We build bagging lines for cement, feed and fertiliser plants. Our customers still stack the filled bags by hand, and we want to offer a floor-mounted palletizing robot arm with a fork gripper.

1. Volume: 200 robots a year.
2. Bags: up to 50 kg, 800 x 500 x 140 mm. They arrive lengthwise on a roller table with 50 mm rollers at 75 mm pitch, and must be lifted from there and arrive square.
3. Rated load at the wrist: 130 kg, gripper included. Other grippers of ours must fit; they have a 50 mm centring bore, and six M10 screws and a 10 mm dowel on a 125 mm circle.
4. Working space: bag centres from 1,200 to 2,150 mm from the robot's turning axis, over at least 270 degrees, so that one robot serves the table and two pallets. Pallets are 150 mm high and stand on the floor. Finished stacks are up to 2,000 mm high. Bags lie lengthwise or crosswise.
5. Rate: 500 bags an hour, two shifts a day.
6. Bags must land within 15 mm of their place.
7. The foot must fit on 1,200 x 1,200 mm of concrete floor. The robot is set down by crane and may weigh 1,100 kg at most.
8. Supply: 200 V three-phase, 24 V DC and air at 0.5 MPa. The control cabinet is a separate order.
9. If power or air fails, neither arm nor bag may drop.
10. If the control fails, the machine itself must stop its main movements at the end of their range.
11. Surroundings: indoors, 5 to 40 °C, with abrasive dust in the air all day.
12. Works cost: EUR 30,000 at most without the cabinet.

**Design reasoning**

**1. What the bag and the pallet ask of the arm**

The wrist needs nearly 1 m of horizontal travel and about 2 m of vertical travel. I give it 1,320 and 2,100 mm. The rated load weighs 130 x 9.81 = 1,275 N. At 500 bags an hour a cycle may last 7.2 s.

**2. Two straight slides instead of two large joints**

In an ordinary jointed arm the shoulder carries 1,275 N x 2.15 m = 2.7 kNm from the load alone. That takes two reducers larger than the one that turns the whole robot. I use a pantograph with two ball-screw slides in the turning body:

- The front link is 1,400 mm. The forearm is 1,600 mm, with a 320 mm tail.
- The front slide moves the wrist 1,600/320 + 1 = 6 times as far, so 220 mm gives 1,320.
- The rear slide moves it 5 times as far, so 420 mm gives 2,100.
- Wrist pin and both carriage pins lie on one line, so each slide gives a straight movement.

Two rods and three levers keep the wrist level without a motor.

**3. Both links on one side**

Links on both sides of the forearm would load the pins evenly, but double the links, hubs and bearings. For cost, both stand on the far side, 160 mm from the forearm's middle. The price is bending in the overhung pins. If one pin took the swing's whole peak torque of 3,675 Nm, a 70 mm pin would see 109 MPa and a 50 mm pin 299 MPa. The main pins are therefore 70 mm, in 42CrMo4, with R2.5 fillets. Coupler pin and wrist pin are 50 mm.

Links and forearm are S355 box tube with 5 mm walls. The load bends the 130 mm square forearm with 1,275 N x 1.6 m, or 20 MPa in the plain tube; stiffness sets its size.

**4. Four axes, and one motor for three of them**

One type of 4 kW, 19 Nm servo with brake serves swing, reach and lift, which saves cost and spares. At its 57 Nm peak the 24-tooth pulley pulls 1,865 N; the belts are permitted 2,900.

- **Lift:** belt 3:1, screw lead 20, giving 16.1 kN rated and 1.7 m/s at the wrist. The load needs 5 x 1,275 = 6.4 kN; with the arm I estimate 14.7 kN. A weight on the carriage to balance that would be 1.5 t, more than the whole robot may weigh, so there is none.
- **Reach:** belt 1.5:1, lead 12, giving 13.4 kN and 2.4 m/s. Accelerating the load at 5 m/s² takes 6 x 130 x 5 = 3.9 kN; the rest is for the links.
- **Swing:** belt 1.83:1 and a hollow 69:1 reducer. The motor could give 19 x 1.83 x 69 x 0.8 = 1,920 Nm, so the reducer's 1,470 is the limit. With a bag at 1.9 m I estimate 600 kg m²; 90 degrees then take 1.6 s, and the controller's ramps 0.25 s more. A crossed-roller ring, 210 x 380 x 40, carries the body.
- **Wrist:** a 400 W servo and 105:1 gearhead give 105 Nm. Bag and hand have about 7 kg m², so a quarter turn takes about 0.7 s, within the swing.

**5. Holding without power**

The lift screw sees at most 14.7 kN x 20 mm / 2π = 47 Nm. A spring-applied 64 Nm brake sits on the screw itself, so without power the arm stays up even if a belt has broken. The hand's valves keep their state without power, and a non-return valve holds the air in. As trapped air leaks away in time, each fork cylinder also has an end lock: when the fork is shut, a sprung bolt catches the rod, and only air on the opening side draws it.

**6. A hand that fits between the rollers**

Side plates alone would need about 800 N a side to carry 50 kg by friction at 0.3, and would depend on a firmly filled bag. Eight 14 mm stainless tines a side, at 75 mm pitch, pass through the 25 mm roller gaps and carry it from below. Two side plates only square it up, closing from 552 to 452 mm.

Each fork has a 63 mm cylinder: 1,400 N on a 61 mm lever is 85 Nm. Half a bag at the tine tips needs 245 N x 133 mm = 33 Nm. The cylinder's end lock stands below its front cover, over 30 mm clear of the side plate's hangers.

**7. A body and base that do not twist**

Both slides run on one 12 mm S355 wall. Ribs, deck and back plate close it to a box 180 mm deep, which takes the swing's torque. In the base, seven ribs run from the walls to a thick ring that carries the bearing, so the 10 mm top plate does not take the overturning moment alone. Eight M20 anchors hold the foot.

**8. Stops for a failed control**

Each slide meets a 1,200 J hydraulic absorber 4 mm past its travel; I estimate 1,050 J at top speed with 130 kg and the motor's power cut. The swing's finger meets a 6,800 J absorber 2 degrees past its range. Limit switches are normally closed, so a broken lead stops the robot. They open the cabinet's safety relay directly, past the control, as the slides' absorbers suffice only once the motor's power is cut.

An overrun at the far, low corner brings the lower rod's axis 25 mm below the edge of an opening in the far cover's flat top alone. The opening therefore runs on 46 mm past the front bend, and leaves the rod about 20 mm.

**9. Dust and cables**

Every pivot of the links and the forearm has two taper rollers between two lip seals, and is greased through a nipple. The bearings of coupler, screws and hand are sealed; nuts and guide blocks have wipers, and the levelling rods' ends rubber boots. Cables rise through the hollow reducer and neck, follow front link and upper rod, and enter the wrist through split glands. A 16 mm hose arches from wrist to hand.

**10. Making 200 a year**

- Base, body, covers: mostly laser-cut plate and sheet, bent and welded. Rail seats and the swing bearing's seat are machined after welding, the latter from below through the open foot. No press tools are needed.
- Carriages: laser-cut plate, ground on both faces.
- Links: sawn tube with turned hubs welded in, their seats ground in line afterwards.
- Pins, sleeves, end plates: turned; journals ground.
- Wrist housing: sand-cast A356, as it joins a motor room, two eyes and cable entries. A die-casting tool would not pay.
- Hand: mostly laser-cut aluminium 6061, to save load at the wrist, with tines of bent stainless rod.
- Bought: motors, reducers, screws, guides, bearings, belts, absorbers, cylinders, valves.

**11. Assembly and service**

1. Weld, machine and paint the frames.
2. Fit swing stop, bearing ring and neck; then the drive as one unit from below.
3. Dowel and bolt the body to the neck.
4. Fit rails, screws, carriages, motors and belts. Each pulley's outer flange is loose, so belts slide on slack.
5. Add coupler, front link, rear link, forearm, wrist and rods. Preload the bearings with shims, then clamp the levers.
6. Bolt on the hand, lay cables, set switches, fit covers.

The gland plate stays in place when the wrist lid comes off.

**12. Check against the brief**

1. Volume: met by processes that need no dedicated tooling beyond jigs and the wrist housing's casting pattern.
2. Bags: met by tine pitch and side plates, if the table's side rails leave room for the tines, which sweep 55 mm below the bag (the buyer has yet to confirm this); grip on soft bags to be tested.
3. Load: to be tested. By estimate 130 kg is within the drives' ratings, but the lift has only 9% to spare, and an arm heavier than budgeted would use that up. As the pieces outweigh the budget (point 7), the lift's force must be worked out again from their masses before release. Tool pattern: met, with a 50 mm spigot, and six M10 threads and a 10 mm dowel on 125 mm.
4. Space: met. Reach 1,080 to 2,400 mm, swing 330 degrees, wrist 330 degrees. At the bottom the swinging tines clear a pallet by about 25 mm; at the top they clear 2,270 mm.
5. Rate: to be tested. Two swings 3.2 s, their ramps 0.5 s, hand 1.0 s and four short lifts 2.1 s make 6.8 s, or 530 an hour. Should the four lifts need ramps as long, the cycle would take 7.8 s and miss the 7.2, so those ramps need calculating first. Two shifts a day: not shown, until the life of screws, bearings, belts and pins is worked out. A 900-bag line would be out of reach.
6. Placing within 15 mm: to be tested. I estimate 5 to 6 mm of sag at full reach and 13 to 14 mm of side bend at peak torque, without drive play. The arm rings at about 4 Hz, so the controller's ramps last 0.25 s. Beside a bag already laid the tines must open above it, so the next bag falls about 200 mm. What is left of the side bend, drive play and the bag's drift in that fall have yet to be summed against the 15 mm; if they exceed it, the ramps or the hand must change.
7. Foot 895 x 1,070 mm: met; the arm's tail sweeps about 1.1 m behind the axis. Mass: the budget was 836 kg, but the pieces add up to about 960. That is within 1,100, to be weighed. Three of four 500 kg eyes at 45 degrees carry 1,060 kg, but a spreader must hold the slings off the covers. The eyes sit at 430 mm, with body and arm above them, so a way to keep the robot from tipping must be settled before the first lift.
8. Supply: met, with 200 V motors, 24 V brakes, switches and valves, and cylinders sized at 0.5 MPa.
9. Power or air failure: holding the arm met, 64 against 47 Nm; how far it sinks before the brake closes, and air leakage under a bag, to be tested. Holding the bag met by estimate: when the trapped air has leaked away, each fork cylinder's end lock bears 33 Nm / 61 mm = 540 N of its 1,000.
10. Stops: missed, and to be tested. On the slides the absorbers suffice by estimate only once the limit switch has cut the motor's power; a lift motor still pushing at its rated force would add 16.1 kN x 25 mm = 400 J, which is too much. Until the safety relay has dropped the power, the motor may even push with its peak force, three times the rated. The absorbers must be sized for that, and larger ones have yet to find a place beside the guide blocks. Nor are the stops free of contact: an overrun at the top can lay the hand against the forearm. The wrist's rise must end lower, as 270 mm is to spare at the top; how much lower, and where absorber, limit switch and its lead then go, has to be worked out. The model below has neither change yet, and both hold up its release. The coupler's bearing must be inspected after a runaway. The swing's stop is to be tested: with 130 kg at full reach it is laid out for 145 degrees a second. With a 36-tooth swing pulley a failed control could let the swing reach 174; the 44 teeth hold it to 3,000 rpm x 6 / (69 x 44/24) = 142. What the stop bears while the motor still pushes, 44/36 times as hard as through 36 teeth, has still to be checked.
11. Surroundings: to be tested. Main pivots, guides and the bearings of screws and hand are sealed, and rubber boots keep the dust out of the levelling rods' four rod ends. The eyes of the hand's cylinders turn on open bushes, which still need seals. 5 to 40 °C isn't shown: the motors' heat under the covers has to be calculated.
12. Cost: not costed; parts and hours must be added up against the EUR 30,000 before release. One motor type for three axes, single-sided links, tube and cut plate serve it.

design.py (build123d, millimetres) builds the pieces and their assembly, and ends with product, the parts list, where each made piece names the folder of its shop programs. Part 1 of 5:

FILE: design.py
"""Four-axis pantograph bag palletizer, 130 kg, with a fork hand.

Two ball-screw slides in the turning body carry the feet of a pantograph: the front one reaches (x 6), the rear one
lifts (x 5). Two rods keep the wrist level. The arm points along -x; its upright links stand on the far side (+y).
"""
from collections import defaultdict, namedtuple
from contextlib import contextmanager
from math import acos, asin, atan2, cos, degrees, dist, hypot, pi, radians, sin, sqrt, tan

from build123d import *


def polar(centre, radius, angle):
    return centre[0] + radius * cos(radians(angle)), centre[1] + radius * sin(radians(angle))


def circle(diameter, count, first=0):
    return [polar((0, 0), diameter / 2, first + 360 * k / count) for k in range(count)]


def turned(points, angle):
    return [polar(polar((0, 0), x, angle), y, angle + 90) for x, y in points]


def grid(xs, ys):
    return [(x, y) for x in xs for y in ys]


def row(count, pitch):
    return [(k - (count - 1) / 2) * pitch for k in range(count)]


def both(size):
    return -size, size


X, Y, Z = Vector(1, 0, 0), Vector(0, 1, 0), Vector(0, 0, 1)

# Standards
PITCH = {3: 0.5, 4: 0.7, 5: 0.8, 6: 1, 8: 1.25, 10: 1.5, 12: 1.75, 16: 2}  # ISO 261
CLEAR = {3: 3.4, 4: 4.5, 5: 5.5, 6: 6.6, 8: 9, 10: 11, 12: 13.5, 16: 17.5}  # ISO 273
HEAD = {3: (5.5, 2.5), 4: (7, 3), 5: (8.5, 4), 6: (10, 5), 8: (13, 6), 10: (16, 8), 12: (18, 10), 16: (24, 14)}  # ISO 4762: head, key
WASHER = {10: (10.5, 20, 2), 12: (13, 24, 2.5)}  # ISO 7089: bore, diameter, thickness
SINK = {6: (11, 6.5), 8: (14, 8.5), 10: (17.5, 11), 12: (20, 13)}  # counterbores: diameter, depth
KEY = {25: (8, 7, 4, 22), 30: (8, 7, 4, 40), 35: (10, 8, 5, 40), 50: (14, 9, 5.5, 22)}  # DIN 6885: width, height, seat, length
SLIP, LEAD_IN = 0.04, 0.8  # play of a pilot; chamfer on seats and shaft ends
TIGHT = 0.02  # interference of a pressed bearing ring: N7 seats
SHIM = 1  # nominal: each is chosen in thickness at assembly
TOOLING_D = 7  # holes by which a plate is held for milling

# Base
FOOT_SIZE, FOOT_CENTRE, FOOT_H, FOOT_R = (895, 1070), (-22.5, 30), 140, 50
SKIRT_T, DECK_T = 3, 4
BOX_SIZE, BOX_TOP, BOX_R = (650, 720), 430, 18
BOX_T, TOP_T = 5, 10
INSIDE_X, INSIDE_Y, CEILING = BOX_SIZE[0] / 2 - BOX_T, BOX_SIZE[1] / 2 - BOX_T, BOX_TOP - TOP_T
RIB_X, RIB_Y = (BOX_SIZE[0] - BOX_T) / 2, (BOX_SIZE[1] - BOX_T) / 2  # ribs stand under the box walls
SLEEVE_BORE, SLEEVE_WALL = 24, 7
SLEEVE_R = SLEEVE_BORE / 2 + SLEEVE_WALL
ANCHORS = grid((-420, 375), both(INSIDE_Y - SLEEVE_R)) + grid(both(INSIDE_X - SLEEVE_R), (-455, 515))  # M20 floor anchors, each against a rib
EYES = grid(both(290), both(322))
EYE_THREAD, EYE_SHANK = 10, 15  # the eyes swivel into the pull of a four-leg sling
HATCH, HATCH_AT, HATCH_SCREWS = (210, 180), (145, 255), grid(both(120), both(80))  # at the swing motor
INLET, INLET_Y, INLET_Z, INLET_SCREWS = (400, 76), -35, 70, grid(both(215), both(35))  # in the rear skirt
INLET_T, INLET_AIR = 6, 77
POWER_SOCKET, PANEL_SOCKET = 130, 83  # between the screws of bulkhead housings of size 24B and 10B
INLET_SOCKETS = [("Power socket", POWER_SOCKET, -130), ("Panel socket", PANEL_SOCKET, 5), ("Panel socket", PANEL_SOCKET, 150)]  # motors, signals, arm
CABLE_BAR, CABLE_BAR_ENDS, CABLE_BAR_CLIPS, BASE_EARTH = (35, 10), (-230, 138), (-144, -14, 125), -208

# Swing
NECK_D, NECK_TOP, NECK_SKIRT = 280, 597, (305, 100)
NECK_WALL, NECK_SEAMS, NECK_PILOT, NECK_SCREWS, NECK_DOWELS = 8, (455, 572), 165, circle(200, 12, 15), circle(200, 3, 90)
SHEAR_DOWEL = (16, 32)
SEAT_T, SEAT_RIM, NECK_SEAL, SEAL_RAMP = 35, 4.5, (290, 320, 15), 14
SEAT_Z = BOX_TOP - TOP_T - SEAT_T
RING, RING_INNER, RING_OUTER = (210, 380, 40), circle(240, 16, 11.25), circle(350, 16, 11.25)  # RU297
RING_SEAT = RING[1] + 0.1  # F8: the ring drops in
OUTPUT_Z, OUTPUT_D, OUTPUT_PILOT, OUTPUT_SCREWS, CABLE_TUBE = 340, 206, 100, circle(128, 12), 76
CASE_PILOT, CASE_FLANGE, CASE_DEPTH, CASE_SCREWS, INPUT_Y, INPUT_D = 246, (293, 22), 75, circle(272, 12, 15), 115, 30
DRIVE_TURN = -41  # of reducer and belt, so that the motor stands in the far rear corner
POST_D, POST_H, POST_SPIGOT, POST_WASHER, POSTS = 50, 76, (25, 8), (17, 45, 6), circle(500, 3)
# Ribs from the box's walls to the seat ring, as (x, y, bearing) of their backs
SEAT_RIBS = [(x, -side * INSIDE_Y, side * 90) for x in (POSTS[1][0], 0) for side in both(1)] + [(INSIDE_X, y, 180) for y in both(100)]
SEAT_RIB, SEAT_RIB_T, FRONT_RIB_T, SEAT_HORN = 106, 12, 15, (80, 48, 14)  # each butts on a horn of the ring: length, half width at root and tip
MOTOR_POST, MOTOR_POSTS = (30, 80), grid(both(55), (165,)) + grid(both(80), (205,))  # their screws' heads pass beside the swing pulley
REDUCER_PLATE_T, SWING_HOME_R, SWING_LIMIT_R = 19, 160, 182
CAM_T, CAM_GAP = 5, 1  # the stop's finger passes behind the cam, out of the switches' range
SWING_RANGE, STOP_T, STOP_RING, STOP_FINGER, STOP_RELIEF = 165, 20, (210.6, 290), (222, 37, 26), 2  # finger: reach, half width at root and tip
# Hydraulic safety shock absorbers; nut: diameter and width of their lock nuts
Absorber = namedtuple("Absorber", "thread pitch stroke joules body length rod head nut")
SWING_ABSORBER, SLIDE_ABSORBER = Absorber(64, 2, 100, 6800, 191, 311, 22, 48, (76, 10)), Absorber(45, 1.5, 25, 1200, 95, 135, 14, 35, (57, 9))
STOP_AT, STOP_ROD_AT, STOP_ROD, STOP_BLOCK_Y, STOP_BLOCK_T, NUT_RECESS = (-256, 334), (-244, 266), 40, 158, 20, 2
STOP_BLOCK_X, STOP_WEB_Z, COLLAR_X, COLLAR_T, COLLAR_GUIDE = (-INSIDE_X, -215), 220, (-286, -192), 25, (41, 57, 110)
REDUCER_PLATE_Z = SEAT_Z - SEAT_RIM - POST_H - REDUCER_PLATE_T
OUTPUT_FACE = OUTPUT_Z - SHIM - REDUCER_PLATE_Z
SWING_MOTOR_Z = REDUCER_PLATE_Z - MOTOR_POST[1]

# Motors and HTD 8M belt stages
Servo = namedtuple("Servo", "flange flange_t pilot holes screw length shaft shaft_l sockets")
BIG_SERVO = Servo(176, 18, 114.3, circle(200, 4, 45), 12, 202, 35, 70, ((125, 36), (178, 16)))
WRIST_SERVO = Servo(60, 7, 50, circle(70, 4, 45), 4, 99, 14, 30, ())
SOCKET_H, WRIST_SOCKETS = 20, (45, 80)
BELT_PITCH, BELT_W, BELT_BACK, PITCH_LINE = 8, 36, 2.3, 0.686
MOTOR_TEETH, PULLEY_HUB, LIFT_HUB_D, PULLEY_W, PULLEY_L, FLANGE_T = 24, (50, 10), 64, 38, 50, 2
GROOVE_R, GROOVE_DEPTH, TIP_R, GROOVE_MOUTH = 2.6, 3.5, 0.8, 7.2  # ISO 13050 H8M; the mouth is between the centres of its tip radii
PULLEY_GAP, END_WASHER, CENTRE_HOLE, DRIVER_HOLE = 20, (13.5, 44, 4), (12, 28), 30  # a screw in the shaft's end holds each pulley and its loose outer flange
SWING_TEETH, SWING_BELT = 44, 720  # with 36 teeth a failed control could outrun the swing's stop

# Pantograph, as (x, z)
LINK, FOREARM, TAIL, LINK_ANGLE, FOREARM_ANGLE = 1400, 1600, 320, 115, 47.5
HEEL = LINK * TAIL / FOREARM  # puts the wrist pin and both carriage pins on one line
FOOT_PIN = (-75, 1245)
ELBOW = polar(FOOT_PIN, LINK, LINK_ANGLE)
WRIST_PIN, TAIL_PIN = polar(ELBOW, -FOREARM, FOREARM_ANGLE), polar(ELBOW, TAIL, FOREARM_ANGLE)
COUPLER_PIN = polar(FOOT_PIN, TAIL, FOREARM_ANGLE)
LIFT_PIN = polar(COUPLER_PIN, -HEEL, LINK_ANGLE)
TUBE, REAR_DEPTH, LINK_Y, OVERHANG, TAIL_END = 130, 150, 160, 70, 58
TUBE_T, TUBE_R, FOREARM_START, LUG_T, TUBE_END_T = 5, 7.5, 66, 12, 6  # hot-finished tube, EN 10210
FOREARM_VENT, REAR_VENTS = (1700, 28, TUBE / 2), [(x, REAR_DEPTH / 2, 0) for x in (1120, 1305)]  # closed by screws after welding and painting
HUB_D, HUB_L, TAPER, PIVOT_SEAL = 100, 136, (50, 80, 20), (60, 80, 10)  # 32010 taper rollers at coupler pin and wrist
MAIN_HUB_D, MAIN_TAPER, MAIN_SEAL = 114, (70, 100, 20), (80, 100, 10)  # 32914 where the swing's torque passes
PIN_D, COLLAR_D, PIN_FLANGE_T, END_PLATE_T = TAPER[0], PIVOT_SEAL[0], 14, 16
JOURNAL_D, CUP_SEAT = PIN_D - 0.02, TAPER[1] - TIGHT  # g6: the cones only rock under their load, and slide on by hand to be preloaded
MAIN_JOURNAL, MAIN_CUP_SEAT, MAIN_COLLAR, MAIN_PLATE_T = MAIN_TAPER[0] - 0.02, MAIN_TAPER[1] - TIGHT, MAIN_SEAL[0], 12
SHOULDER_R, TAIL_COLLAR, TAIL_CAP_T = 2.5, 94, 8  # fillet at the main pins' shoulders
CONE_Y = HUB_L / 2 - PIVOT_SEAL[2]  # outer face of a bearing, from the middle of its hub
JOURNAL_END = LINK_Y + CONE_Y - 3
PIN_SCREWS, END_SCREWS = circle(80, 4, 45), circle(26, 3, 60)
GREASE_WAY, GREASE_AT = (6, 4), 25  # drilled along a pin and across it, behind the first cone; old grease leaves under the seals
COUPLER_Y, COUPLER_T, COUPLER_BEARING, COUPLER_LIP, SLEEVE_L = 88, 28, (70, 125, 24), 116, 14  # 6214 bearing
COUPLER_FLOAT = 1.5  # the coupler slides on that bearing, and so takes up the sideways tolerances of the pantograph
SPACER_L = LINK_Y - 2 * CONE_Y
SHOULDER_Y = LINK_Y - CONE_Y - SLEEVE_L

# Levelling
CRANK, CRANK_ANGLE, LEVER_T, ROD_D = 180, 133, 25, 25
LEVER, LEVER_ANGLE = 150, 17  # behind the front link
CRANK_Y, LEVER_Y = -CONE_Y - SLEEVE_L - LEVER_T, LINK_Y + CONE_Y + SLEEVE_L + LEVER_T  # outer faces
LEVER_HUB_R = 46
SLIT, PINCH_SCREW, PINCH_AT = 2, (10, 35), (-15, 35, -LEVER_T / 2)  # a screw of class 12.9 draws each lever's hub shut; the seat of its head
ROD_SPACER_D, ROD_SPACER_L, BALL_W, ROD_SETBACK = 26, 14, 21, 45

# Body
BODY_X, BODY_Y, BODY_TOP, SLOT_Y, SLOT_Z = (-380, 520), (-320, 350), 1400, (45, 250), 1187
SHEET, BEND_R, SEAM, COVER_FOOT, COVER_HOLE = 1.5, 4, 0.5, 35, 7
ROOF = [(BODY_X[0] + SHEET, 1304), (-264, BODY_TOP - SHEET), (-24, BODY_TOP - SHEET), (211, 1648), (520, 1648)]  # underside of chamfer, top and hood
STAY = (423, 1358)
HOOD_Y, CHEEK_FLANGE, CHEEK_STAY = 9, 22, (160, 1412)
CHEEK_SCREWS = [(x, HOOD_Y - 14, z) for x, z in ((260, ROOF[4][1]), (470, ROOF[4][1]), (BODY_X[1] - SHEET, 1540))]
FLOOR_T, WALL_Y, WALL_T, WALL_TOP, STIFFENER_T = 12, -115, 12, 1534, 6
FLOOR_TOP = NECK_TOP + FLOOR_T
WALL_BACK = WALL_Y - WALL_T
# Ribs, deck and back plate close the wall to a box, which takes the swing's torque
LIFT_BUFFER_Y = 47  # from the lift pin toward the front; the middle rib stands behind its buffers
WALL_RIBS, MIDDLE_RIB, GUSSETS = (-70, 508), LIFT_PIN[0] - LIFT_BUFFER_Y, both(130)
FRAME_DEPTH, BACK_T, FRAME_DECK_Z, FRAME_DECK_END = 180, 4, 1279, -340
HAND_HOLES, HAND_HOLE_D, CABLE_HOLE, GUSSET_T = grid((70,), (845, 1165)), 150, 50, 12
COVER_POSTS, HOOD_POST, PANEL_POST, PILLAR_D = [(-45, -290), (-200, 324), (450, 324)], (240, -290), 18, 20
COVER_PLAY = 2  # under the platform, so that the near cover slides off freely; packers fill it at the screws
PANEL_POSTS = grid((BODY_X[0] + PANEL_POST, BODY_X[1] - PANEL_POST), (sum(SLOT_Y) / 2,))
FOOT_SCREW_X = (BODY_X[0] + 22, BODY_X[1] - 22)  # the covers are screwed on from below
NEAR_SCREW_Y, PANEL_SCREW_Y, FAR_SCREW_Y = (-230, 15), both(50), (275,)
CABLE_WINDOW, LACING_W, BODY_EARTH = (-5, 130, 850, 985), 10, (60, 790)
LACING_BARS, BRAKE_CLIPS = grid(CABLE_WINDOW[:1], (900, 947)), grid((325,), (1090, 1450))  # on the wall's back
MAST_X, MAST_Z, MAST_CLIPS = -30, 800, (-68, -18, 80)
BOARD, BOARD_AT, BOARD_HOLES, BOARD_GAP = (100, 60, 1.6), (70, 1180), grid(both(45), both(25)), 8

# Slides, each seen from the near side: x along its travel from its pin, z toward the wall
# buffer: y and z of its absorbers' axis; strikes: x of the carriage's two faces that meet them
Slide = namedtuple("Slide", "name pin angle travel rail rail_shift screw lead teeth belt support rows buffer strikes")
CARRIAGE_Z, CARRIAGE_T, CARRIAGE_ENDS, NOSE = 6, 19, (-130, 102), 65
REACH = Slide("Reach", FOOT_PIN, 0, (-85, 135), 600, -20, 45, 12, 36, 552, "Fixed support", 2, (41, 60), both(35))
LIFT = Slide("Lift", LIFT_PIN, 90, (-280, 140), 760, -11, 50, 20, 72, 720, "Lift support", 4,  # three rows in tandem carry the arm, one opposes them
             (LIFT_BUFFER_Y, CARRIAGE_Z + CARRIAGE_T / 2), (CARRIAGE_ENDS[0], NOSE))
SCREW_Y, SCREW_Z, RAIL_GAUGE, RAIL_PITCH = -123, 70, 186, 80
RAILS = (SCREW_Y + RAIL_GAUGE / 2, SCREW_Y - RAIL_GAUGE / 2)
BLOCKS, BLOCK_SCREWS, GUIDE_H, BAR_H, BAR_SIDES = (-94, 66), grid(both(25), both(25)), 55, 35, (-20, 25)  # size 35 guides, ISO 12090
STUB_SCREWS, STUB_FLANGE, STRIKER_DOWEL = circle(104, 8, 67.5), (126, 15), (0, 42)  # the first two screws of the reach axle hold the striker too
CENTRE_H = -WALL_Y - SCREW_Z
NUT_D, NUT_ENDS, NUT_BRACKET = 75, (-40, 80), (-18, 62)  # DIN 69051 flanged nut, hole pattern 2
NUT_SCREWS = [polar((0, 0), 46.5, a + b) for a in (0, 180) for b in row(4, 30)]
BRACKET_SCREWS, BRACKET_DOWELS = grid((-9, 27), both(42)), grid((9,), both(42))
FLOAT_L, FLOAT_BORE, SUPPORT_W, SUPPORT_TOP, SEAT_DEPTH = 30, 52, 112, 42, 2
BUFFER_GAP, BUFFER_BOSS, BUFFER_WEB_T = 4, (46, 64, 70), 20
OVERTRAVEL = BUFFER_GAP + SLIDE_ABSORBER.stroke  # with an absorber pressed home, nut and carriage are still 3 clear of all else
FIXED_END = NUT_ENDS[0] - OVERTRAVEL - 3  # from the pin at the start of its travel
FLOAT_AT = NUT_ENDS[1] + 10 + OVERTRAVEL + 3  # from the pin at the end of its travel, beyond the heads of the nut's screws
FLOAT_SCREWS, CAP_SCREWS = grid((15,), both(45)), grid(both(31), both(31))
THRUST_BEARING, FLOAT_BEARING, FLOAT_PLAY = (35, 72, 15), (30, 62, 16), 0.4  # 35TAC72 and 6206
FLOAT_SEAT, NIP = 10, 1  # the thrust bearings stand proud of their support, so that the cap clamps them
BRAKE, BRAKE_HUB, BRAKE_SCREWS, BRAKE_NECK, BRAKE_FACE = (148, 60), (25, 25), circle(132, 3, 30), (104, 21), 33  # on the lift screw's upper end
MOTOR_PLATE_T, LEDGE_T, LEDGES, LEDGE_SCREWS, LEDGE_MIDDLE, JACKS = 15, 20, both(105), both(50), 98, both(55)
DOG, DOG_SIZE, DOG_SCREWS, DOG_L, STRIKER_SWITCH_Y, CAP_T, SEAT_R = (-90, 13), (50, 12), grid(both(15), (0,)), 60, 57, 15, 6.5
SWITCH_PAST = 2  # a limit switch opens so far past the travel, and stays open to the end of the absorber's stroke
GUARD_GAP, GUARD_FOOT, REACH_GUARD, LIFT_GUARD = 3, 19, (-84, -26), (-169, -26)  # ends, from the fixed support

# Wrist, from the underside of its housing on axis 4
WRIST_OFFSET, WRIST_R, EYE_R, NOSE_H, RIDGE = 140, 105, 50, 131, (30, 206)
WRIST_WALL, WRIST_FLOOR, FORK_GAP, DRAFT = 15, 22, 140, 1
WRIST_BACK, CABLE_POCKET = 50, (113, -78.5, 100)  # inside of the motor room's rear wall; end, side and floor of the pocket under the glands
WRIST_ROD = polar((WRIST_OFFSET, EYE_R), CRANK, CRANK_ANGLE)
WRIST_FACE_Y = CONE_Y + SPACER_L
NOSE_SLOPE = degrees(atan2(RIDGE[1] - NOSE_H, RIDGE[0] + WRIST_R))
BACK_SLOPE = degrees(atan2(EYE_R - RIDGE[1], WRIST_OFFSET - RIDGE[0]) + asin(EYE_R / dist(RIDGE, (WRIST_OFFSET, EYE_R))))
LID_SCREWS, LID_END, GLAND_PLATE_END = grid((-90,), both(85)) + grid((33,), both(97.5)), 39, 135  # along the slope from the ridge, y
GLANDS, GLAND_SCREWS, GLAND_PLATE_T, GLAND_WAY = grid((66, 98), (-85,)), [(49, -97.5), (125, -82)], 8, 15  # M20 glands, EN 62444
LID_GASKET, GLAND_GASKET = (3, 2), (1.5, 1.2)  # free and squeezed
NOSE_AIR, NOSE_CABLE = (205, 40), (180, 56)  # bearing, height
NOSE_SEAT, NOSE_SPOT, STUD_L, HOSE_D, HOSE_END, UNION_H = 101.5, 28, 14, 16, (36, 0, 20), 65  # radius and size of the spot faces; the arch's fittings
GEARHEAD_PILOT, GEARHEAD_SCREWS, GEARHEAD_FACE, GEARHEAD_SHOULDER, GEARHEAD_TOP = 124, circle(135, 8, 22.5), -37, 28, 52
DRUM_D, DRUM_FLOOR, DRUM_SCREWS, WRIST_HOME = 200, 15, circle(76, 6), (79, 135)  # the home switch's radius and bearing
HAND_ANGLE, WRIST_RANGE = 18, (-117, 213)  # the hose's corner of the hand never passes under the forearm
WRIST_STOP, STOP_PIN, STOP_PIN_SEAT, STOP_SLEEVE = (131, 42), (16, 70), 22, (16, 36, 22)  # radius and bearing of a pin under the far cheek
WRIST_MIDDLE = HAND_ANGLE + sum(WRIST_RANGE) / 2
LUG_TURN, WRIST_LUG, LUG_SCREWS = WRIST_STOP[1] + 180 - WRIST_MIDDLE, (106, 138, 25), both(16)  # its foot's face, its tip, its height
WRIST_CAM, WRIST_CAM_T = [WRIST_HOME[1] - WRIST_MIDDLE + a for a in (0, 176)], 8
WRIST_CAM_SCREWS = [polar((0, 0), 80, sum(WRIST_CAM) / 2 + a) for a in row(3, 70)]
TOOL_SCREWS, TOOL_DOWEL, TOOL_PILOT = circle(125, 6, 30), (62.5, 0), 50  # bolt circle and dowel of ISO 9409-1-125-6-M10

# Hand: u along the bag; sections are (v across it, height from the frame's underside)
FRAME_SIZE, FRAME_T = (370, 630), 10
HOSE_AT, HAND_CABLE_AT = (-170, 338), (-138, 349)
BRACKET_U, BRACKET_T, BRACKET_TOP_SCREWS, HAND_BEARING = 165, 20, (100, 172, 245), (17, 35, 10)
HAND_JOURNAL, HAND_RACE = HAND_BEARING[0] + TIGHT / 2, 24.2
FORK_PIVOT, FORK_SWING, ARM_U, ARM_T = (235, -110), 52, 135, 15
BRACKET_HOLE, ARM_BEND, ARM_HOLE = (223, -54), (58, 30), 14
KNEE, TINE_D, TINE_LEGS, TINE_R, TINES = (426, -170), 14, (87, 203), 22, row(8, 75)
BAR, BAR_L, TINE_SEAT, TINE_SCREW, TINE_TIP = 30, 560, 20, 8, 1.5
BAR_AT = polar(KNEE, TINE_SEAT - BAR / 2 - TINE_LEGS[0], FORK_SWING - 90)
PLATE_PIVOT, PLATE_SHAFT_D, HANGER_U, HANGER_T, HANGER_HORN = (155, -82), 25, 96, 12, 44
PLATE_LINE, PLATE_W, PLATE_T, PLATE_SCREWS = [(270, -140), (270, -257), (283, -281)], 240, 3, (-152, -176)
TINE_NOTCH = (22, 7)  # in the plates' flared edge: width, and distance from the bend
Ram = namedtuple("Ram", "bore stroke size body rod length ports eye screw foot drop out")
FORK_RAM = Ram(63, 60, 75, (32, 213), 20, 320, ((51, 0, -1), (194, 0, 1)), (16, 21), (10, 40), (8, 19), 44, 0)  # ISO 15552
PLATE_RAM = Ram(63, 12, 75, (24, 96), 16, 132, ((36, 14, 1), (84, -14, 1)), (16, 21), (10, 40), (8, 10), 44, 9.5)  # compact, with the section of ISO 21287
# The plates open to 552 and shut to 452, and so press on a bag 500 wide with 290 N; they clear the forks in every position.
FORK_SWITCH = (150, 22)  # where its lead leaves the barrel
END_LOCK = (24, 35)  # under the front cover of a fork's cylinder: diameter and height
FORK_HORN = polar(FORK_PIVOT, FORK_RAM.stroke / 2 / sin(radians(FORK_SWING / 2)), 90 + FORK_SWING / 2)
PLATE_HORN = polar(PLATE_PIVOT, HANGER_HORN, 90 + degrees(asin((PLATE_RAM.out - PLATE_RAM.stroke / 2) / HANGER_HORN)))
ANCHOR_T, EYE_PLAY, BUSH_FLANGE = 20, 0.5, 4
FORK_ANCHOR = (FORK_HORN[0] - sqrt(FORK_RAM.length**2 - (FORK_HORN[1] + FORK_RAM.drop) ** 2), -FORK_RAM.drop)
PLATE_ANCHOR = (PLATE_HORN[0] + sqrt((PLATE_RAM.length + PLATE_RAM.out) ** 2 - (PLATE_HORN[1] + PLATE_RAM.drop) ** 2), -PLATE_RAM.drop)
VALVE, VALVE_SCREWS, VALVE_OUTLETS = (76, 90, 47), [(28, 14), (-28, -14)], row(4, 18)

# Cable clips and nets
SLIDE_SWITCHES = ("REACH_OUT", "REACH_IN", "LIFT_UP", "LIFT_DOWN")
HAND_NETS = ("+24V", "GND", "FORK_CLOSE", "FORK_OPEN", "PLATE_CLOSE", "PLATE_OPEN", "FAR_IS_SHUT", "FAR_IS_OPEN", "NEAR_IS_SHUT", "NEAR_IS_OPEN", "AIR_OK")
ARM_BUNDLE = 16
BAR_BUNDLES, MAST_BUNDLES = (22, 16, ARM_BUNDLE), (19, 12, ARM_BUNDLE)  # power, signals and arm, below and above the neck
LINK_CLIPS, LINK_CLIP_Y, CLIP_BOSS_H = (0, 280, 560, 840), 127, 8
OUTRIGGER_AT, OUTRIGGER_CLIP_Y = 1130, 5

STAND, HANG = (Align.CENTER, Align.CENTER, Align.MIN), (Align.CENTER, Align.CENTER, Align.MAX)


# ---------------------------------------------------------------- sketches and features
def wrap(*rounds):
    """An outline anticlockwise round circles (x, y, r); r = 0 is a corner and a negative r a hollow."""
    tangents = []
    for (x0, y0, r0), (x1, y1, r1) in zip(rounds, rounds[1:] + rounds[:1]):
        out = degrees(atan2(y1 - y0, x1 - x0) - acos((r0 - r1) / hypot(x1 - x0, y1 - y0)))
        tangents.append((polar((x0, y0), r0, out), polar((x1, y1), r1, out)))
    with BuildSketch() as outline:
        with BuildLine():
            for (start, end), (onward, _) in zip(tangents, tangents[1:] + tangents[:1]):
                straight = Line(start, end)
                if dist(end, onward) > 1e-6:
                    TangentArc(end, onward, tangent=straight % 1)
        make_face()
    return outline.sketch


def polygon(*corners):
    """An outline through corners (x, y) or, rounded, (x, y, r)."""
    with BuildSketch() as outline:
        Polygon(*[corner[:2] for corner in corners], align=None)
        for x, y, r in (corner for corner in corners if len(corner) == 3):
            fillet(outline.vertices().sort_by_distance((x, y, 0))[0], r)
    return outline.sketch


def panel(x0, x1, y0, y1, r=0):
    return wrap((x0 + r, y0 + r, r), (x1 - r, y0 + r, r), (x1 - r, y1 - r, r), (x0 + r, y1 - r, r))


def centred(size, r=0, at=(0, 0)):
    return panel(at[0] - size[0] / 2, at[0] + size[0] / 2, at[1] - size[1] / 2, at[1] + size[1] / 2, r)


def folded(line, t, r):
    """The section of sheet t thick that lies left of a line, bent with inside radius r."""
    ways = [atan2(b[1] - a[1], b[0] - a[0]) for a, b in zip(line, line[1:])]
    right, left = [], []
    for point, before, after in zip(line, ways[:1] + ways, ways + ways[-1:]):
        turn = (after - before + pi) % (2 * pi) - pi
        other = polar(point, t / cos(turn / 2), degrees(before + turn / 2) + 90)
        right.append((*point, r + t * (turn > 0)) if abs(turn) > 1e-6 else point)
        left.append((*other, r + t * (turn < 0)) if abs(turn) > 1e-6 else other)
    return polygon(*right, *left[::-1])


def pad(sketch, start, end, plane=Plane.XY, mode=Mode.ADD):
    extrude(plane.offset(start) * sketch, amount=end - start, dir=plane.z_dir, mode=mode)


def cut(sketch, start, end, plane=Plane.XY):
    pad(sketch, start, end, plane, Mode.SUBTRACT)


def disc(d, z0, z1, at=(0, 0), mode=Mode.ADD):
    with Locations((*at, z0)):
        Cylinder(d / 2, z1 - z0, align=STAND, mode=mode)


def boss(point, out, d, height):
    with Locations(Plane(point, z_dir=out)):
        Cylinder(d / 2, height, align=STAND)


def hexagon(across):
    return polygon(*circle(across / cos(radians(30)), 6))


def spin(*steps, edge=LEAD_IN, bore=(), root=0):
    """A turned body of steps (d, z0, z1), less the steps of its bore, with every outside corner chamfered and every inside one rounded to root."""
    outside = [(d / 2, z) for d, *ends in steps for z in ends]
    inside = [(d / 2, z) for d, *ends in bore or [(0, steps[0][1], steps[-1][2])] for z in ends]
    corners, section = outside + inside[::-1], []
    for a, b, c in zip(corners[-1:] + corners, corners, corners[1:] + corners[:1]):
        proud = (b[0] - a[0]) * (c[1] - b[1]) > (b[1] - a[1]) * (c[0] - b[0])
        broken = [tuple(q + (p - q) * edge / dist(end, b) for p, q in zip(end, b)) for end in (a, c)]
        section += broken if proud and b[0] and 0 < edge < min(dist(a, b), dist(b, c)) else [(*b, root) if root and not proud else b]
    revolve(Plane.XZ * polygon(*section), Axis.Z)


def on(points, z):
    return [(x, y, z) for x, y in points]


def mouths(points, out):
    return Locations(*[Plane(point, z_dir=out) for point in points])


def drill(points, out, d, depth):
    """Plain holes, in a face that looks along out."""
    with mouths(points, out):
        Cylinder(d / 2, depth, align=HANG, mode=Mode.SUBTRACT)


def sink(points, out, section):
    with mouths(points, out):
        add(Solid.revolve((Plane.XZ * polygon((0, 0), *section)).face(), 360, Axis.Z), mode=Mode.SUBTRACT)


def pointed(points, out, d, depth):
    """Blind holes that end in the drill's point."""
    sink(points, out, [(d / 2, 0), (d / 2, -depth), (0, -depth - d / 2 * tan(radians(31)))])


def tap(points, out, m, depth):
    """Blind threads, drilled three pitches deeper."""
    core, floor = (m - PITCH[m]) / 2, -depth - 3 * PITCH[m]
    sink(points, out, [(m / 2, 0), (m / 2, -depth), (core, -depth), (core, floor), (0, floor - core * tan(radians(31)))])


def counterbore(points, out, m, depth):
    d, low = SINK[m]
    sink(points, out, [(d / 2, 0), (d / 2, -low), (CLEAR[m] / 2, -low), (CLEAR[m] / 2, -depth), (0, -depth)])


def seat(points, out, d, depth):
    """H7 bores with a lead-in."""
    sink(points, out, [(d / 2 + LEAD_IN, 0), (d / 2, -LEAD_IN), (d / 2, -depth), (0, -depth)])


def hub_keyway(d, z0, z1):
    width, height, deep, _ = KEY[d]
    cut(panel(0, d / 2 + height - deep + 0.3, *both(width / 2)), z0, z1)


def key_seat(d, z0):
    width, _, deep, length = KEY[d]
    cut(panel(d / 2 - deep, d, *both(width / 2)), z0, z0 + length)


def pitch_radius(teeth):
    return teeth * BELT_PITCH / 2 / pi


def flange_radius(teeth):
    return round(pitch_radius(teeth)) + 3


def belt_centres(teeth, length):
    free = length - BELT_PITCH * (teeth + MOTOR_TEETH) / 2
    return (free + sqrt(free**2 - 8 * (pitch_radius(teeth) - pitch_radius(MOTOR_TEETH)) ** 2)) / 4


def frame(origin, z=Z, x=None):
    return Location(Plane(origin, x_dir=x or (Y if abs(Vector(z).X) > 1e-6 else X), z_dir=z))


def near(point, y, angle=0):
    """At a point of the arm's plane, with z toward the viewer and x at that angle."""
    return frame((point[0], y, point[1]), -Y, (cos(radians(angle)), 0, sin(radians(angle))))


def far(point, y, angle=0):
    return near(point, y, angle) * OVER


OVER = Rot(180, 0, 0)
SWING_MOTOR_AT = polar((0, 0), INPUT_Y + belt_centres(SWING_TEETH, SWING_BELT), 90 + DRIVE_TURN)


# ---------------------------------------------------------------- base
def make_foot_deck():
    with BuildPart() as deck:
        pad(centred(FOOT_SIZE, FOOT_R, FOOT_CENTRE), 0, DECK_T)
        cut(centred((2 * INSIDE_X, 2 * INSIDE_Y), BOX_R - BOX_T), 0, DECK_T)
        drill(on(ANCHORS, DECK_T), Z, SLEEVE_BORE, DECK_T)
    return deck.part


def band(size, t, r, front):
    """One of the two strips that go round a box; their seams lie on the far side and at the rear"""
    x, y, back = size[0] / 2, size[1] / 2, r + 60
    line = [(back - x, y), (-x, y), (-x, -y), (x, -y), (x, back - y)] if front else [(x, back - y), (x, y), (back - x, y)]
    return folded(line, t, r - t)


def make_front_skirt():
    with BuildPart() as skirt:
        pad(band(FOOT_SIZE, SKIRT_T, FOOT_R, front=True), 0, FOOT_H - DECK_T)
    return skirt.part


def make_rear_skirt():
    x, y = FOOT_SIZE[0] / 2, INLET_Y - FOOT_CENTRE[1]
    with BuildPart() as skirt:
        pad(band(FOOT_SIZE, SKIRT_T, FOOT_R, front=False), 0, FOOT_H - DECK_T)
        cut(centred(INLET, 8, (y, INLET_Z)), x - SKIRT_T, x, Plane.YZ)
        drill([(x, y + a, INLET_Z + b) for a, b in INLET_SCREWS], X, 5, SKIRT_T)
    return skirt.part


def make_long_rib():
    """Crosses the short ribs in halving slots"""
    h = FOOT_H - DECK_T
    with BuildPart() as rib:
        pad(centred((FOOT_SIZE[1] - 2 * SKIRT_T, h), at=(FOOT_CENTRE[1], h / 2)), 0, BOX_T)
        cut(centred(INLET, 20, (INLET_Y, INLET_Z)), 0, BOX_T)
        for y in both(RIB_Y):
            cut(centred((BOX_T + 0.4, h), at=(y, h)), 0, BOX_T)
    return rib.part


def make_short_rib():
    h = FOOT_H - DECK_T
    with BuildPart() as rib:
        pad(centred((FOOT_SIZE[0] - 2 * SKIRT_T, h), at=(FOOT_CENTRE[0], h / 2)), 0, BOX_T)
        cut(centred(INLET, 20, (0, INLET_Z)), 0, BOX_T)
        for x in both(RIB_X):
            cut(centred((BOX_T + 0.4, h), at=(x, 0)), 0, BOX_T)
    return rib.part


def make_anchor_sleeve():
    with BuildPart() as sleeve:
        disc(2 * SLEEVE_R, 0, FOOT_H - DECK_T)
        disc(SLEEVE_BORE, 0, FOOT_H, mode=Mode.SUBTRACT)
    return sleeve.part


def make_cable_bar():
    """Welded along a rib; it holds the harnesses and takes the base's earth"""
    with BuildPart() as bar:
        pad(panel(*both(CABLE_BAR[0] / 2), *CABLE_BAR_ENDS), 0, CABLE_BAR[1])
        drill([(0, y, 0) for y in (*CABLE_BAR_CLIPS, BASE_EARTH)], -Z, 6, CABLE_BAR[1])
    return bar.part


def make_near_box_wall():
    with BuildPart() as wall:
        pad(band(BOX_SIZE, BOX_T, BOX_R, front=True), 0, CEILING - FOOT_H)
    return wall.part


def make_far_box_wall():
    x, z = HATCH_AT[0], HATCH_AT[1] - FOOT_H
    with BuildPart() as wall:
        pad(band(BOX_SIZE, BOX_T, BOX_R, front=False), 0, CEILING - FOOT_H)
        cut(centred(HATCH, 30, (x, z)), -BOX_SIZE[1], 0, Plane.XZ)
        drill([(x + a, BOX_SIZE[1] / 2, z + b) for a, b in HATCH_SCREWS], Y, 6, BOX_T)
    return wall.part


def make_top_plate():
    with BuildPart() as plate:
        pad(centred(BOX_SIZE, BOX_R), 0, TOP_T)
        drill([(0, 0, TOP_T)], Z, NECK_SEAL[1], TOP_T)
        drill(on(EYES, TOP_T), Z, EYE_THREAD, TOP_T)
    return plate.part


def lobed(radius, lobes):
    """A disc with lobes, each wrapped round a list of circles (x, y, r)."""
    with BuildSketch() as outline:
        Circle(radius)
        for lobe in lobes:
            add(wrap((0, 0, 0.6 * radius), *lobe))
    return outline.sketch


def make_seat_ring():
    """Centres the slewing ring in a recess, whose floor is z = 0, and the reducer's posts by their spigots"""
    length, root, tip = SEAT_HORN
    with BuildPart() as ring:
        pad(lobed(RING[1] / 2 + 12, [[(*post, POST_D / 2 + 5)] for post in POSTS]), -SEAT_RIM, SEAT_T)
        for x, y, turn in [*SEAT_RIBS, (-INSIDE_X, 0, 0)]:
            reach = length / 4 if x == POSTS[1][0] else length  # these two end in the posts' lobes
            half = tip + (root - tip) * reach / length
            pad(Pos(x, y) * Rot(0, 0, turn) * Pos(SEAT_RIB, 0) * polygon((0, -tip), (reach, -half), (reach, half), (0, tip)), -SEAT_RIM, SEAT_T)
        seat([(0, 0, -SEAT_RIM)], -Z, RING_SEAT, SEAT_RIM)
        drill([(0, 0, 0)], -Z, NECK_SEAL[1] + 2, SEAT_T)
        drill(on(RING_OUTER, 0), -Z, 12, SEAT_T)
        seat(on(POSTS, -SEAT_RIM), -Z, POST_SPIGOT[0], POST_SPIGOT[1] + 1)
        drill(on(POSTS, 0), -Z, 16, SEAT_T)
    return ring.part


def make_seat_rib():
    """Stands on a wall from deck to top plate, and carries a horn of the seat ring"""
    foot, arch = FOOT_H - DECK_T, SEAT_Z - SEAT_RIM
    with BuildPart() as rib:
        pad(polygon((0, foot), (15, foot), (SEAT_RIB, arch), (SEAT_RIB, CEILING), (8, CEILING), (0, CEILING - 8)), 0, SEAT_RIB_T)
        cut(wrap((28, 260, 10), (42, 355, 24)), 0, SEAT_RIB_T)
    return rib.part


def make_front_rib():
    """Stands on the stop's web, and reaches over its collar to the seat ring"""
    leg, foot, arch = INSIDE_X + COLLAR_X[0] - 4, STOP_WEB_Z + BOX_T, SEAT_Z - SEAT_RIM
    with BuildPart() as rib:
        pad(polygon((0, foot), (leg, foot), (leg, arch, 50), (SEAT_RIB, arch), (SEAT_RIB, CEILING), (8, CEILING), (0, CEILING - 8)), 0, FRONT_RIB_T)
    return rib.part


def make_stop_block():
    """Welded to the front wall, the top plate and the web. An absorber slides into its slot, and is kept there by the nut in the recess"""
    (back, front), low, slot = STOP_BLOCK_X, FOOT_H - DECK_T, SWING_ABSORBER.thread / 2 + 0.3
    with BuildPart() as block:
        pad(polygon((back, low), (back + 20, low), (back + 55, STOP_WEB_Z - 8), (front, STOP_WEB_Z - 8), (front, CEILING), (back, CEILING)), 0, STOP_BLOCK_T)
        cut(wrap((*STOP_AT, slot), (0, STOP_AT[1], slot)), 0, STOP_BLOCK_T)
        drill([(*STOP_AT, STOP_BLOCK_T)], Z, SWING_ABSORBER.nut[0] + 1, NUT_RECESS)
        drill([(*STOP_ROD_AT, 0)], -Z, CLEAR[16], STOP_BLOCK_T)
    return block.part


def make_stop_web():
    with BuildPart() as web:
        pad(panel(*STOP_BLOCK_X, *both(STOP_BLOCK_Y)), 0, BOX_T)
    return web.part


def make_buffer_rod():
    """Guides the collar, and so keeps the finger's offset and side load off the absorbers"""
    with BuildPart() as rod:
        disc(STOP_ROD, *both(STOP_BLOCK_Y))
        for side in both(1):
            tap([(0, 0, side * STOP_BLOCK_Y)], side * Z, 16, 30)
    return rod.part


def make_buffer_collar():
    """Stands between the heads of two absorbers, and is pushed into either by the finger; its lower edge runs along the web"""
    (back, front), low, top = COLLAR_X, STOP_WEB_Z + BOX_T + 0.5, STOP_AT[1] + 28
    with BuildPart() as collar:
        pad(polygon((back, low, 3), (front, low, 20), (front, top, 12), (back, top, 24)), *both(COLLAR_T / 2))
        disc(COLLAR_GUIDE[1] + 0.2, *both(COLLAR_T), STOP_ROD_AT, Mode.SUBTRACT)
    return collar.part


def make_collar_guide():
    bore, d, length = COLLAR_GUIDE
    with BuildPart() as guide:
        disc(d, *both(length / 2))
        disc(bore, *both(length), mode=Mode.SUBTRACT)
    return guide.part


def make_hatch():
    with BuildPart() as hatch:
        pad(centred((HATCH[0] + 60, HATCH[1] + 30), 10), 0, SHEET)
        drill(on(HATCH_SCREWS, SHEET), Z, CLEAR[6], SHEET)
    return hatch.part


def socket_screws(size, x=0):
    return grid((x - size / 2, x + size / 2), both(16))


def make_connector_plate():
    with BuildPart() as plate:
        pad(centred((INLET[0] + 60, INLET[1] + 24), 8), 0, INLET_T)
        drill(on(INLET_SCREWS, INLET_T), Z, CLEAR[5], INLET_T)
        for _, size, x in INLET_SOCKETS:
            cut(centred((size - 17, 36), 3, (x, 0)), 0, INLET_T)
            drill(on(socket_screws(size, x), INLET_T), Z, 4, INLET_T)
        drill([(INLET_AIR, 0, INLET_T)], Z, 16, INLET_T)
    return plate.part


# ---------------------------------------------------------------- swing
def make_neck_foot():
    """Sits in the slewing ring and on the reducer's output. The seal drops over the neck's welds and rides up a ramp to its track."""
    shoulder, track, seam, inside = SEAT_Z - OUTPUT_Z, BOX_TOP - OUTPUT_Z, NECK_SEAMS[0] - OUTPUT_Z, NECK_D - 2 * NECK_WALL
    with BuildPart() as foot:
        spin((RING[0] - SLIP, 0, shoulder), (NECK_SEAL[0], shoulder, track), (NECK_D, track + SEAL_RAMP, seam), (inside - 0.6, seam, seam + 5),
             bore=[(OUTPUT_PILOT, 0, 20), (180, 20, track - 5), (inside - 14, track - 5, seam + 5)])
        tap(on(RING_INNER, shoulder), -Z, 12, 24)
        drill(on(turned(OUTPUT_SCREWS, DRIVE_TURN), 0), -Z, CLEAR[12], 20)
    return foot.part


def make_neck_tube():
    with BuildPart() as tube:
        disc(NECK_D, 0, NECK_SEAMS[1] - NECK_SEAMS[0])
        disc(NECK_D - 2 * NECK_WALL, 0, NECK_TOP, mode=Mode.SUBTRACT)
    return tube.part


def make_neck_head():
    top = NECK_TOP - NECK_SEAMS[1]
    with BuildPart() as head:
        spin((NECK_D - 2 * NECK_WALL - 0.6, -5, 0), (NECK_D, 0, top), (NECK_PILOT - 0.15, top, top + 8), bore=[(148, -5, top + 8)])
        drill(on(NECK_SCREWS, top), Z, 12, top + 5)
        drill(on(NECK_DOWELS, top), Z, SHEAR_DOWEL[0], top + 5)
    return head.part


def make_neck_skirt():
    """Hangs from the platform, and shrouds its joint with the neck."""
    d, length = NECK_SKIRT
    with BuildPart() as skirt:
        disc(d, -length, 0)
        disc(d - 2 * SHEET, -length, 0, mode=Mode.SUBTRACT)
    return skirt.part


def make_post():
    """Pressed into the reducer plate; its upper spigot finds the seat ring"""
    d, length = POST_SPIGOT
    with BuildPart() as post:
        spin((d + 2 * TIGHT, -length, 0), (POST_D, 0, POST_H), (d - SLIP, POST_H, POST_H + length))
        drill([(0, 0, -length)], -Z, CLEAR[16], POST_H + 2 * length)
    return post.part


def make_motor_post():
    with BuildPart() as post:
        disc(MOTOR_POST[0], 0, MOTOR_POST[1])
        tap([(0, 0, 0)], -Z, 12, 24)
        tap([(0, 0, MOTOR_POST[1])], Z, 12, 24)
    return post.part


def make_output_shim():
    """Lies round the output's pilot, and brings it up to the neck without loading it"""
    with BuildPart() as shim:
        disc(OUTPUT_D - 40, 0, SHIM)
        drill([(0, 0, SHIM)], Z, OUTPUT_PILOT + 0.5, SHIM)
        drill(on(OUTPUT_SCREWS, SHIM), Z, CLEAR[12], SHIM)
    return shim.part


def make_reducer_plate():
    t, motor_posts = REDUCER_PLATE_T, turned(MOTOR_POSTS, DRIVE_TURN)
    with BuildPart() as plate:
        pad(lobed(CASE_FLANGE[0] / 2 + 12, [*[[(*post, POST_D / 2 + 5)] for post in POSTS], on(motor_posts[:1:-1], 20)]), 0, t)
        seat([(0, 0, 0)], -Z, CASE_PILOT, t)
        drill(on(POSTS, t), Z, POST_SPIGOT[0], t)
        drill(on(motor_posts, t), Z, CLEAR[12], t)
        drill(on(turned(CASE_SCREWS, DRIVE_TURN) + grid((SWING_HOME_R, SWING_LIMIT_R), (0,)), t), Z, 12, t)
    return plate.part


def make_swing_motor_plate():
    """Its slots lie along the belt."""
    t, (x, y), posts = MOTOR_PLATE_T, SWING_MOTOR_AT, on(turned(MOTOR_POSTS, DRIVE_TURN), 26)
    corners = [(x + a, y + b, 8) for a, b in circle((BIG_SERVO.flange - 16) * sqrt(2), 4, -45)[:3]]
    with BuildPart() as plate:
        pad(wrap(posts[0], posts[1], posts[3], *corners, posts[2]), 0, t)
        seat([(x, y, t)], Z, BIG_SERVO.pilot, t)
        drill([(x + a, y + b, t) for a, b in BIG_SERVO.holes], Z, BIG_SERVO.screw, t)
        for a, b in MOTOR_POSTS:
            cut(Rot(0, 0, DRIVE_TURN) * wrap((a, b - 4, 6.75), (a, b + 4, 6.75)), 0, t)
    return plate.part


def make_stop_lug():
    """A ring under all sixteen screws of the inner ring; its finger meets the buffer's collar 2 degrees past the range"""
    reach, root, tip = STOP_FINGER
    with BuildPart() as lug:
        disc(STOP_RING[1], -STOP_T, 0)
        pad(polygon((135, -root), (reach, -tip, 8), (reach, tip, 8), (135, root)), -STOP_T, 0)
        fillet(lug.edges().filter_by(Axis.Z).filter_by_position(Axis.X, 135, STOP_RING[1] / 2 - 1), 12)
        cut(panel(STOP_RING[1] / 2 - 2, reach, *both(2 * root)), -STOP_RELIEF, 0)
        drill([(0, 0, 0)], Z, STOP_RING[0], STOP_T)
        drill(on(RING_INNER, 0), Z, CLEAR[12], STOP_T)
    return lug.part


def sector(r0, r1, first, last):
    with BuildSketch() as outline:
        with BuildLine():
            arcs = [CenterArc((0, 0), r, first, last - first) for r in (r0, r1)]
            for side in (0, 1):
                Line(arcs[0] @ side, arcs[1] @ side)
        make_face()
    return outline.sketch


def make_swing_cam():
    """Covers the home switch all the way on one side of zero, and the limit switch from 1 degree past either end of the range"""
    with BuildPart() as cam:
        disc(STOP_RING[1] - 20, -CAM_T, 0)
        pad(sector(STOP_RING[0] / 2, SWING_HOME_R + 8, 0, 180), -CAM_T, 0)
        pad(sector(STOP_RING[0] / 2, SWING_LIMIT_R + 7, SWING_RANGE + 1, 359 - SWING_RANGE), -CAM_T, 0)
        drill([(0, 0, 0)], Z, STOP_RING[0], CAM_T)
        drill(on(RING_INNER, 0), Z, CLEAR[12], CAM_T)
    return cam.part


# ---------------------------------------------------------------- body frame
def foot_screws(ys):
    return grid(FOOT_SCREW_X, ys)

def make_platform():
    inset, panel_ys = SHEET + BEND_R, tuple(sum(SLOT_Y) / 2 + y for y in PANEL_SCREW_Y)
    with BuildPart() as platform:
        pad(panel(BODY_X[0] + inset, BODY_X[1] - inset, BODY_Y[0] + inset, BODY_Y[1] - inset, 4), 0, FLOOR_T)
        for vent in (panel(-305, -175, -70, 295, 30), panel(-135, 135, 190, 305, 30), panel(175, 445, 10, 300, 30), panel(-330, -110, -280, -160, 30)):
            cut(vent, 0, FLOOR_T)
        seat([(0, 0, 0)], -Z, NECK_PILOT, FLOOR_T)
        drill(on(NECK_SCREWS, 0), -Z, CLEAR[12], FLOOR_T)
        drill(on(NECK_DOWELS, 0), -Z, SHEAR_DOWEL[0], FLOOR_T)
        drill([(LIFT_PIN[0] - SCREW_Y, -SCREW_Z - y, 0) for y in (0, belt_centres(LIFT.teeth, LIFT.belt))], -Z, DRIVER_HOLE, FLOOR_T)  # under the lift's pulleys
        drill(on([*COVER_POSTS, HOOD_POST, *PANEL_POSTS], 0), -Z, CLEAR[10], FLOOR_T)
        drill(on(foot_screws(NEAR_SCREW_Y + panel_ys + FAR_SCREW_Y), 0), -Z, 6, FLOOR_T)
    return platform.part


def trips(slide):
    """Where a slide's two limit switches stand: the lift's look at its dog, the reach's at its striker."""
    (x, y), half = (DOG, DOG_SIZE[0] / 2) if slide is LIFT else ((0, STRIKER_SWITCH_Y), slide.strikes[1])
    return [(x + end + past, y) for end, past in zip(slide.travel, both(half + SWITCH_PAST))]


def fixed_length(slide):
    return slide.rows * THRUST_BEARING[2] + 26


def fixed_at(slide):
    return FIXED_END - fixed_length(slide)


def fixed_screws(slide):
    return grid((12, fixed_length(slide) - 12), both(45))


def float_at(slide):
    return slide.travel[1] - slide.travel[0] + FLOAT_AT


def guard_radius(slide):
    return flange_radius(slide.teeth) + GUARD_GAP + SHEET


def guard_screws(slide):
    start, end = LIFT_GUARD if slide is LIFT else REACH_GUARD
    return grid((start + 18, end - 18), both(guard_radius(slide) + GUARD_FOOT - 7))


def make_wall():
    """Both slides run on its face z = 0; y is the height above the platform. The hood slides on over its two noses."""
    hood, roof = ROOF[4][1], ROOF[1][1]
    outline = [(-372, 985, 20), (-200, FLOOR_TOP + 120, 100), (-200, FLOOR_TOP), (513, FLOOR_TOP), (513, hood, 5), (485, hood, 5), (470, WALL_TOP, 10), (285, WALL_TOP, 30), (235, 1612, 10), (192, 1612, 10),
               (110, 1325, 20), (-95, 1325, 10), (-110, roof, 5), (-140, roof, 5), (-155, 1325, 10), (-320, 1325, 20), (-372, 1290, 10)]
    with BuildPart() as wall:
        pad(Pos(0, -FLOOR_TOP) * polygon(*outline), 0, WALL_T)
        brake = centred((70, 60), 8, (LIFT_PIN[0] - SCREW_Y, LIFT_PIN[1] + LIFT.travel[1] + FLOAT_AT + FLOAT_L + 29))
        for window in (panel(*CABLE_WINDOW, 30), brake):
            cut(Pos(0, -FLOOR_TOP) * window, 0, WALL_T)
        drill([(BOARD_AT[0] + x, BOARD_AT[1] - FLOOR_TOP + y, WALL_T) for x, y in BOARD_HOLES], Z, 4, WALL_T)
        counterbore([(STAY[0], STAY[1] - FLOOR_TOP, 0)], -Z, 6, WALL_T)
        for (x, z), d in ((CHEEK_STAY, CLEAR[6]), *[(spot, 6) for spot in (BODY_EARTH, *BRAKE_CLIPS)]):
            drill([(x, z - FLOOR_TOP, 0)], -Z, d, WALL_T)
        for slide in (REACH, LIFT):
            here = Pos(slide.pin[0], slide.pin[1] - FLOOR_TOP) * Rot(0, 0, slide.angle) * Pos(0, SCREW_Y)
            spots = lambda start, points: [(here * Pos(start + x, y)).position for x, y in points]
            fixed, floating = slide.travel[0] + fixed_at(slide), slide.travel[1] + FLOAT_AT
            cut(here * panel(fixed - 122, fixed - 26, *both(flange_radius(slide.teeth) + GUARD_GAP), 16), 0, WALL_T)
            for start, length, screws in ((fixed, fixed_length(slide), fixed_screws(slide)), (floating, FLOAT_L, FLOAT_SCREWS)):
                drill(spots(start, screws), -Z, 10, WALL_T)
                cut(here * panel(start - SLIP / 2, start + length + SLIP / 2, *both(SUPPORT_W / 2 + SEAT_R + 0.5), SEAT_R), 0, SEAT_DEPTH)  # its ends take the thrust
            drill(spots(fixed - MOTOR_PLATE_T / 2 - 1, grid((0,), JACKS)), -Z, 8, WALL_T)
            drill(spots(0, [(x, y - SCREW_Y) for x, y in trips(slide)]), -Z, 12, WALL_T)
            drill(spots(fixed, guard_screws(slide)), -Z, 5, WALL_T)
    return wall.part


def make_wall_rib():
    """x runs back from the wall, y up from the platform."""
    with BuildPart() as rib:
        pad(polygon((12, 0), (FRAME_DEPTH, 0), (FRAME_DEPTH, FRAME_DECK_Z - FLOOR_TOP), (0, FRAME_DECK_Z - FLOOR_TOP), (0, 12)), 0, STIFFENER_T)
        cut(wrap((96, 218, 36), (96, 378, 36)), 0, STIFFENER_T)
    return rib.part


def make_top_rib():
    """Carries the middle rib on above the deck, behind the lift's upper buffer."""
    with BuildPart() as rib:
        pad(polygon((10, 0), (150, 0), (150, 170, 40), (35, 320, 8), (0, 320), (0, 10)), 0, STIFFENER_T)
        drill([(85, 48, 0)], -Z, CABLE_HOLE, STIFFENER_T)
    return rib.part


def make_frame_deck():
    """Lies on the ribs, and runs on behind the reach's outer buffer."""
    back, first, last = WALL_BACK - FRAME_DEPTH, WALL_RIBS[0] - STIFFENER_T, WALL_RIBS[1] + STIFFENER_T / 2
    with BuildPart() as deck:
        pad(polygon((FRAME_DECK_END, WALL_BACK), (FRAME_DECK_END, WALL_BACK - 80, 30), (first, back), (last, back), (last, WALL_BACK)), 0, STIFFENER_T)
        for ends in ((20, 125), (330, 435)):
            cut(wrap(*[(x, -212, 42) for x in ends]), 0, STIFFENER_T)
        drill(on([COVER_POSTS[0], HOOD_POST], 0), -Z, PILLAR_D + 4, STIFFENER_T)
    return deck.part


def make_back_plate():
    """Its hand holes lie over the cables and the junction board."""
    with BuildPart() as plate:
        pad(panel(WALL_RIBS[0], MIDDLE_RIB, FLOOR_TOP, FRAME_DECK_Z + STIFFENER_T / 2), 0, BACK_T)
        drill(on(HAND_HOLES, 0), -Z, HAND_HOLE_D, BACK_T)
    return plate.part


def buffer_web(slide, root):
    """Stands on the wall, x = 0, and carries a boss; y runs along the absorber, away from the carriage."""
    height, half = -WALL_Y - slide.buffer[1] - BUFFER_BOSS[1] / 2, BUFFER_BOSS[2] / 2
    with BuildPart() as web:
        pad(polygon((0, root[0]), (height, -half), (height, half), (0, root[1])), *both(BUFFER_WEB_T / 2))
    return web.part


def make_reach_web():
    return buffer_web(REACH, (-65, 50))


def make_lift_web():
    return buffer_web(LIFT, both(78))


def make_buffer_boss():
    bore, d, length = BUFFER_BOSS
    with BuildPart() as tube:
        disc(d, *both(length / 2))
        disc(bore, *both(length), mode=Mode.SUBTRACT)
    return tube.part


def make_gusset():
    """Ends under the lower reach bar, and is welded to it."""
    top = FOOT_PIN[1] + RAILS[1] - BAR_SIDES[1] - FLOOR_TOP
    with BuildPart() as gusset:
        pad(polygon((12, 0), (235, 0), (235, 15, 8), (BAR_H, top), (0, top), (0, 12)), 0, GUSSET_T)
        cut(polygon((20, 45, 20), (172, 45, 15), (20, 330, 15)), 0, GUSSET_T)
    return gusset.part


def make_motor_ledge():
    with BuildPart() as ledge:
        pad(polygon((0, 0), (175, 0), (175, 36, 10), (0, 90)), 0, LEDGE_T)
        tap([(LEDGE_MIDDLE + x, 0, LEDGE_T / 2) for x in LEDGE_SCREWS], -Y, 10, 22)
    return ledge.part


def rail_screws(slide):
    return grid(row(slide.rail // RAIL_PITCH + 1, RAIL_PITCH), (0,))


def rail_bar(slide):
    """The rail's bed, with the shoulder that it is set against."""
    inner, outer = BAR_SIDES
    with BuildPart() as bar:
        pad(polygon((inner, -BAR_H), (outer, -BAR_H), (outer, 5), (17, 5), (17, 0), (inner, 0)), *both(slide.rail / 2), Plane.YZ)
        tap(on(rail_screws(slide), 0), Z, 8, 18)
    return bar.part


def make_reach_bar():
    return rail_bar(REACH)


def make_lift_bar():
    return rail_bar(LIFT)


def make_cable_mast():
    with BuildPart() as mast:
        pad(panel(-25, 25, WALL_Y, 125), -10, 0)
        drill([(0, y, 0) for y in MAST_CLIPS], Z, 6, 10)
    return mast.part


def make_lacing_bar():
    with BuildPart() as bar:
        pad(centred((LACING_W, 16)), 0, 40)
    return bar.part


def pillar(d, length, m):
    """Stands on the frame by a thread m, and takes a cover's screw in its head."""
    with BuildPart() as bar:
        disc(d, 0, length)
        tap([(0, 0, length)], Z, 6, 14)
        tap([(0, 0, 0)], -Z, m, m + 12)
    return bar.part


def make_cover_stay():
    return pillar(16, WALL_BACK - BODY_Y[0] - SHEET, 6)


def make_cheek_stay():
    return pillar(16, HOOD_Y - WALL_Y - SHEET, 6)


def make_cover_post():
    return pillar(PILLAR_D, BODY_TOP - SHEET - FLOOR_TOP, 10)


def make_hood_post():
    return pillar(PILLAR_D, ROOF[4][1] - FLOOR_TOP, 10)


def make_panel_post():
    return pillar(PILLAR_D, SLOT_Z - SHEET - FLOOR_TOP, 10)
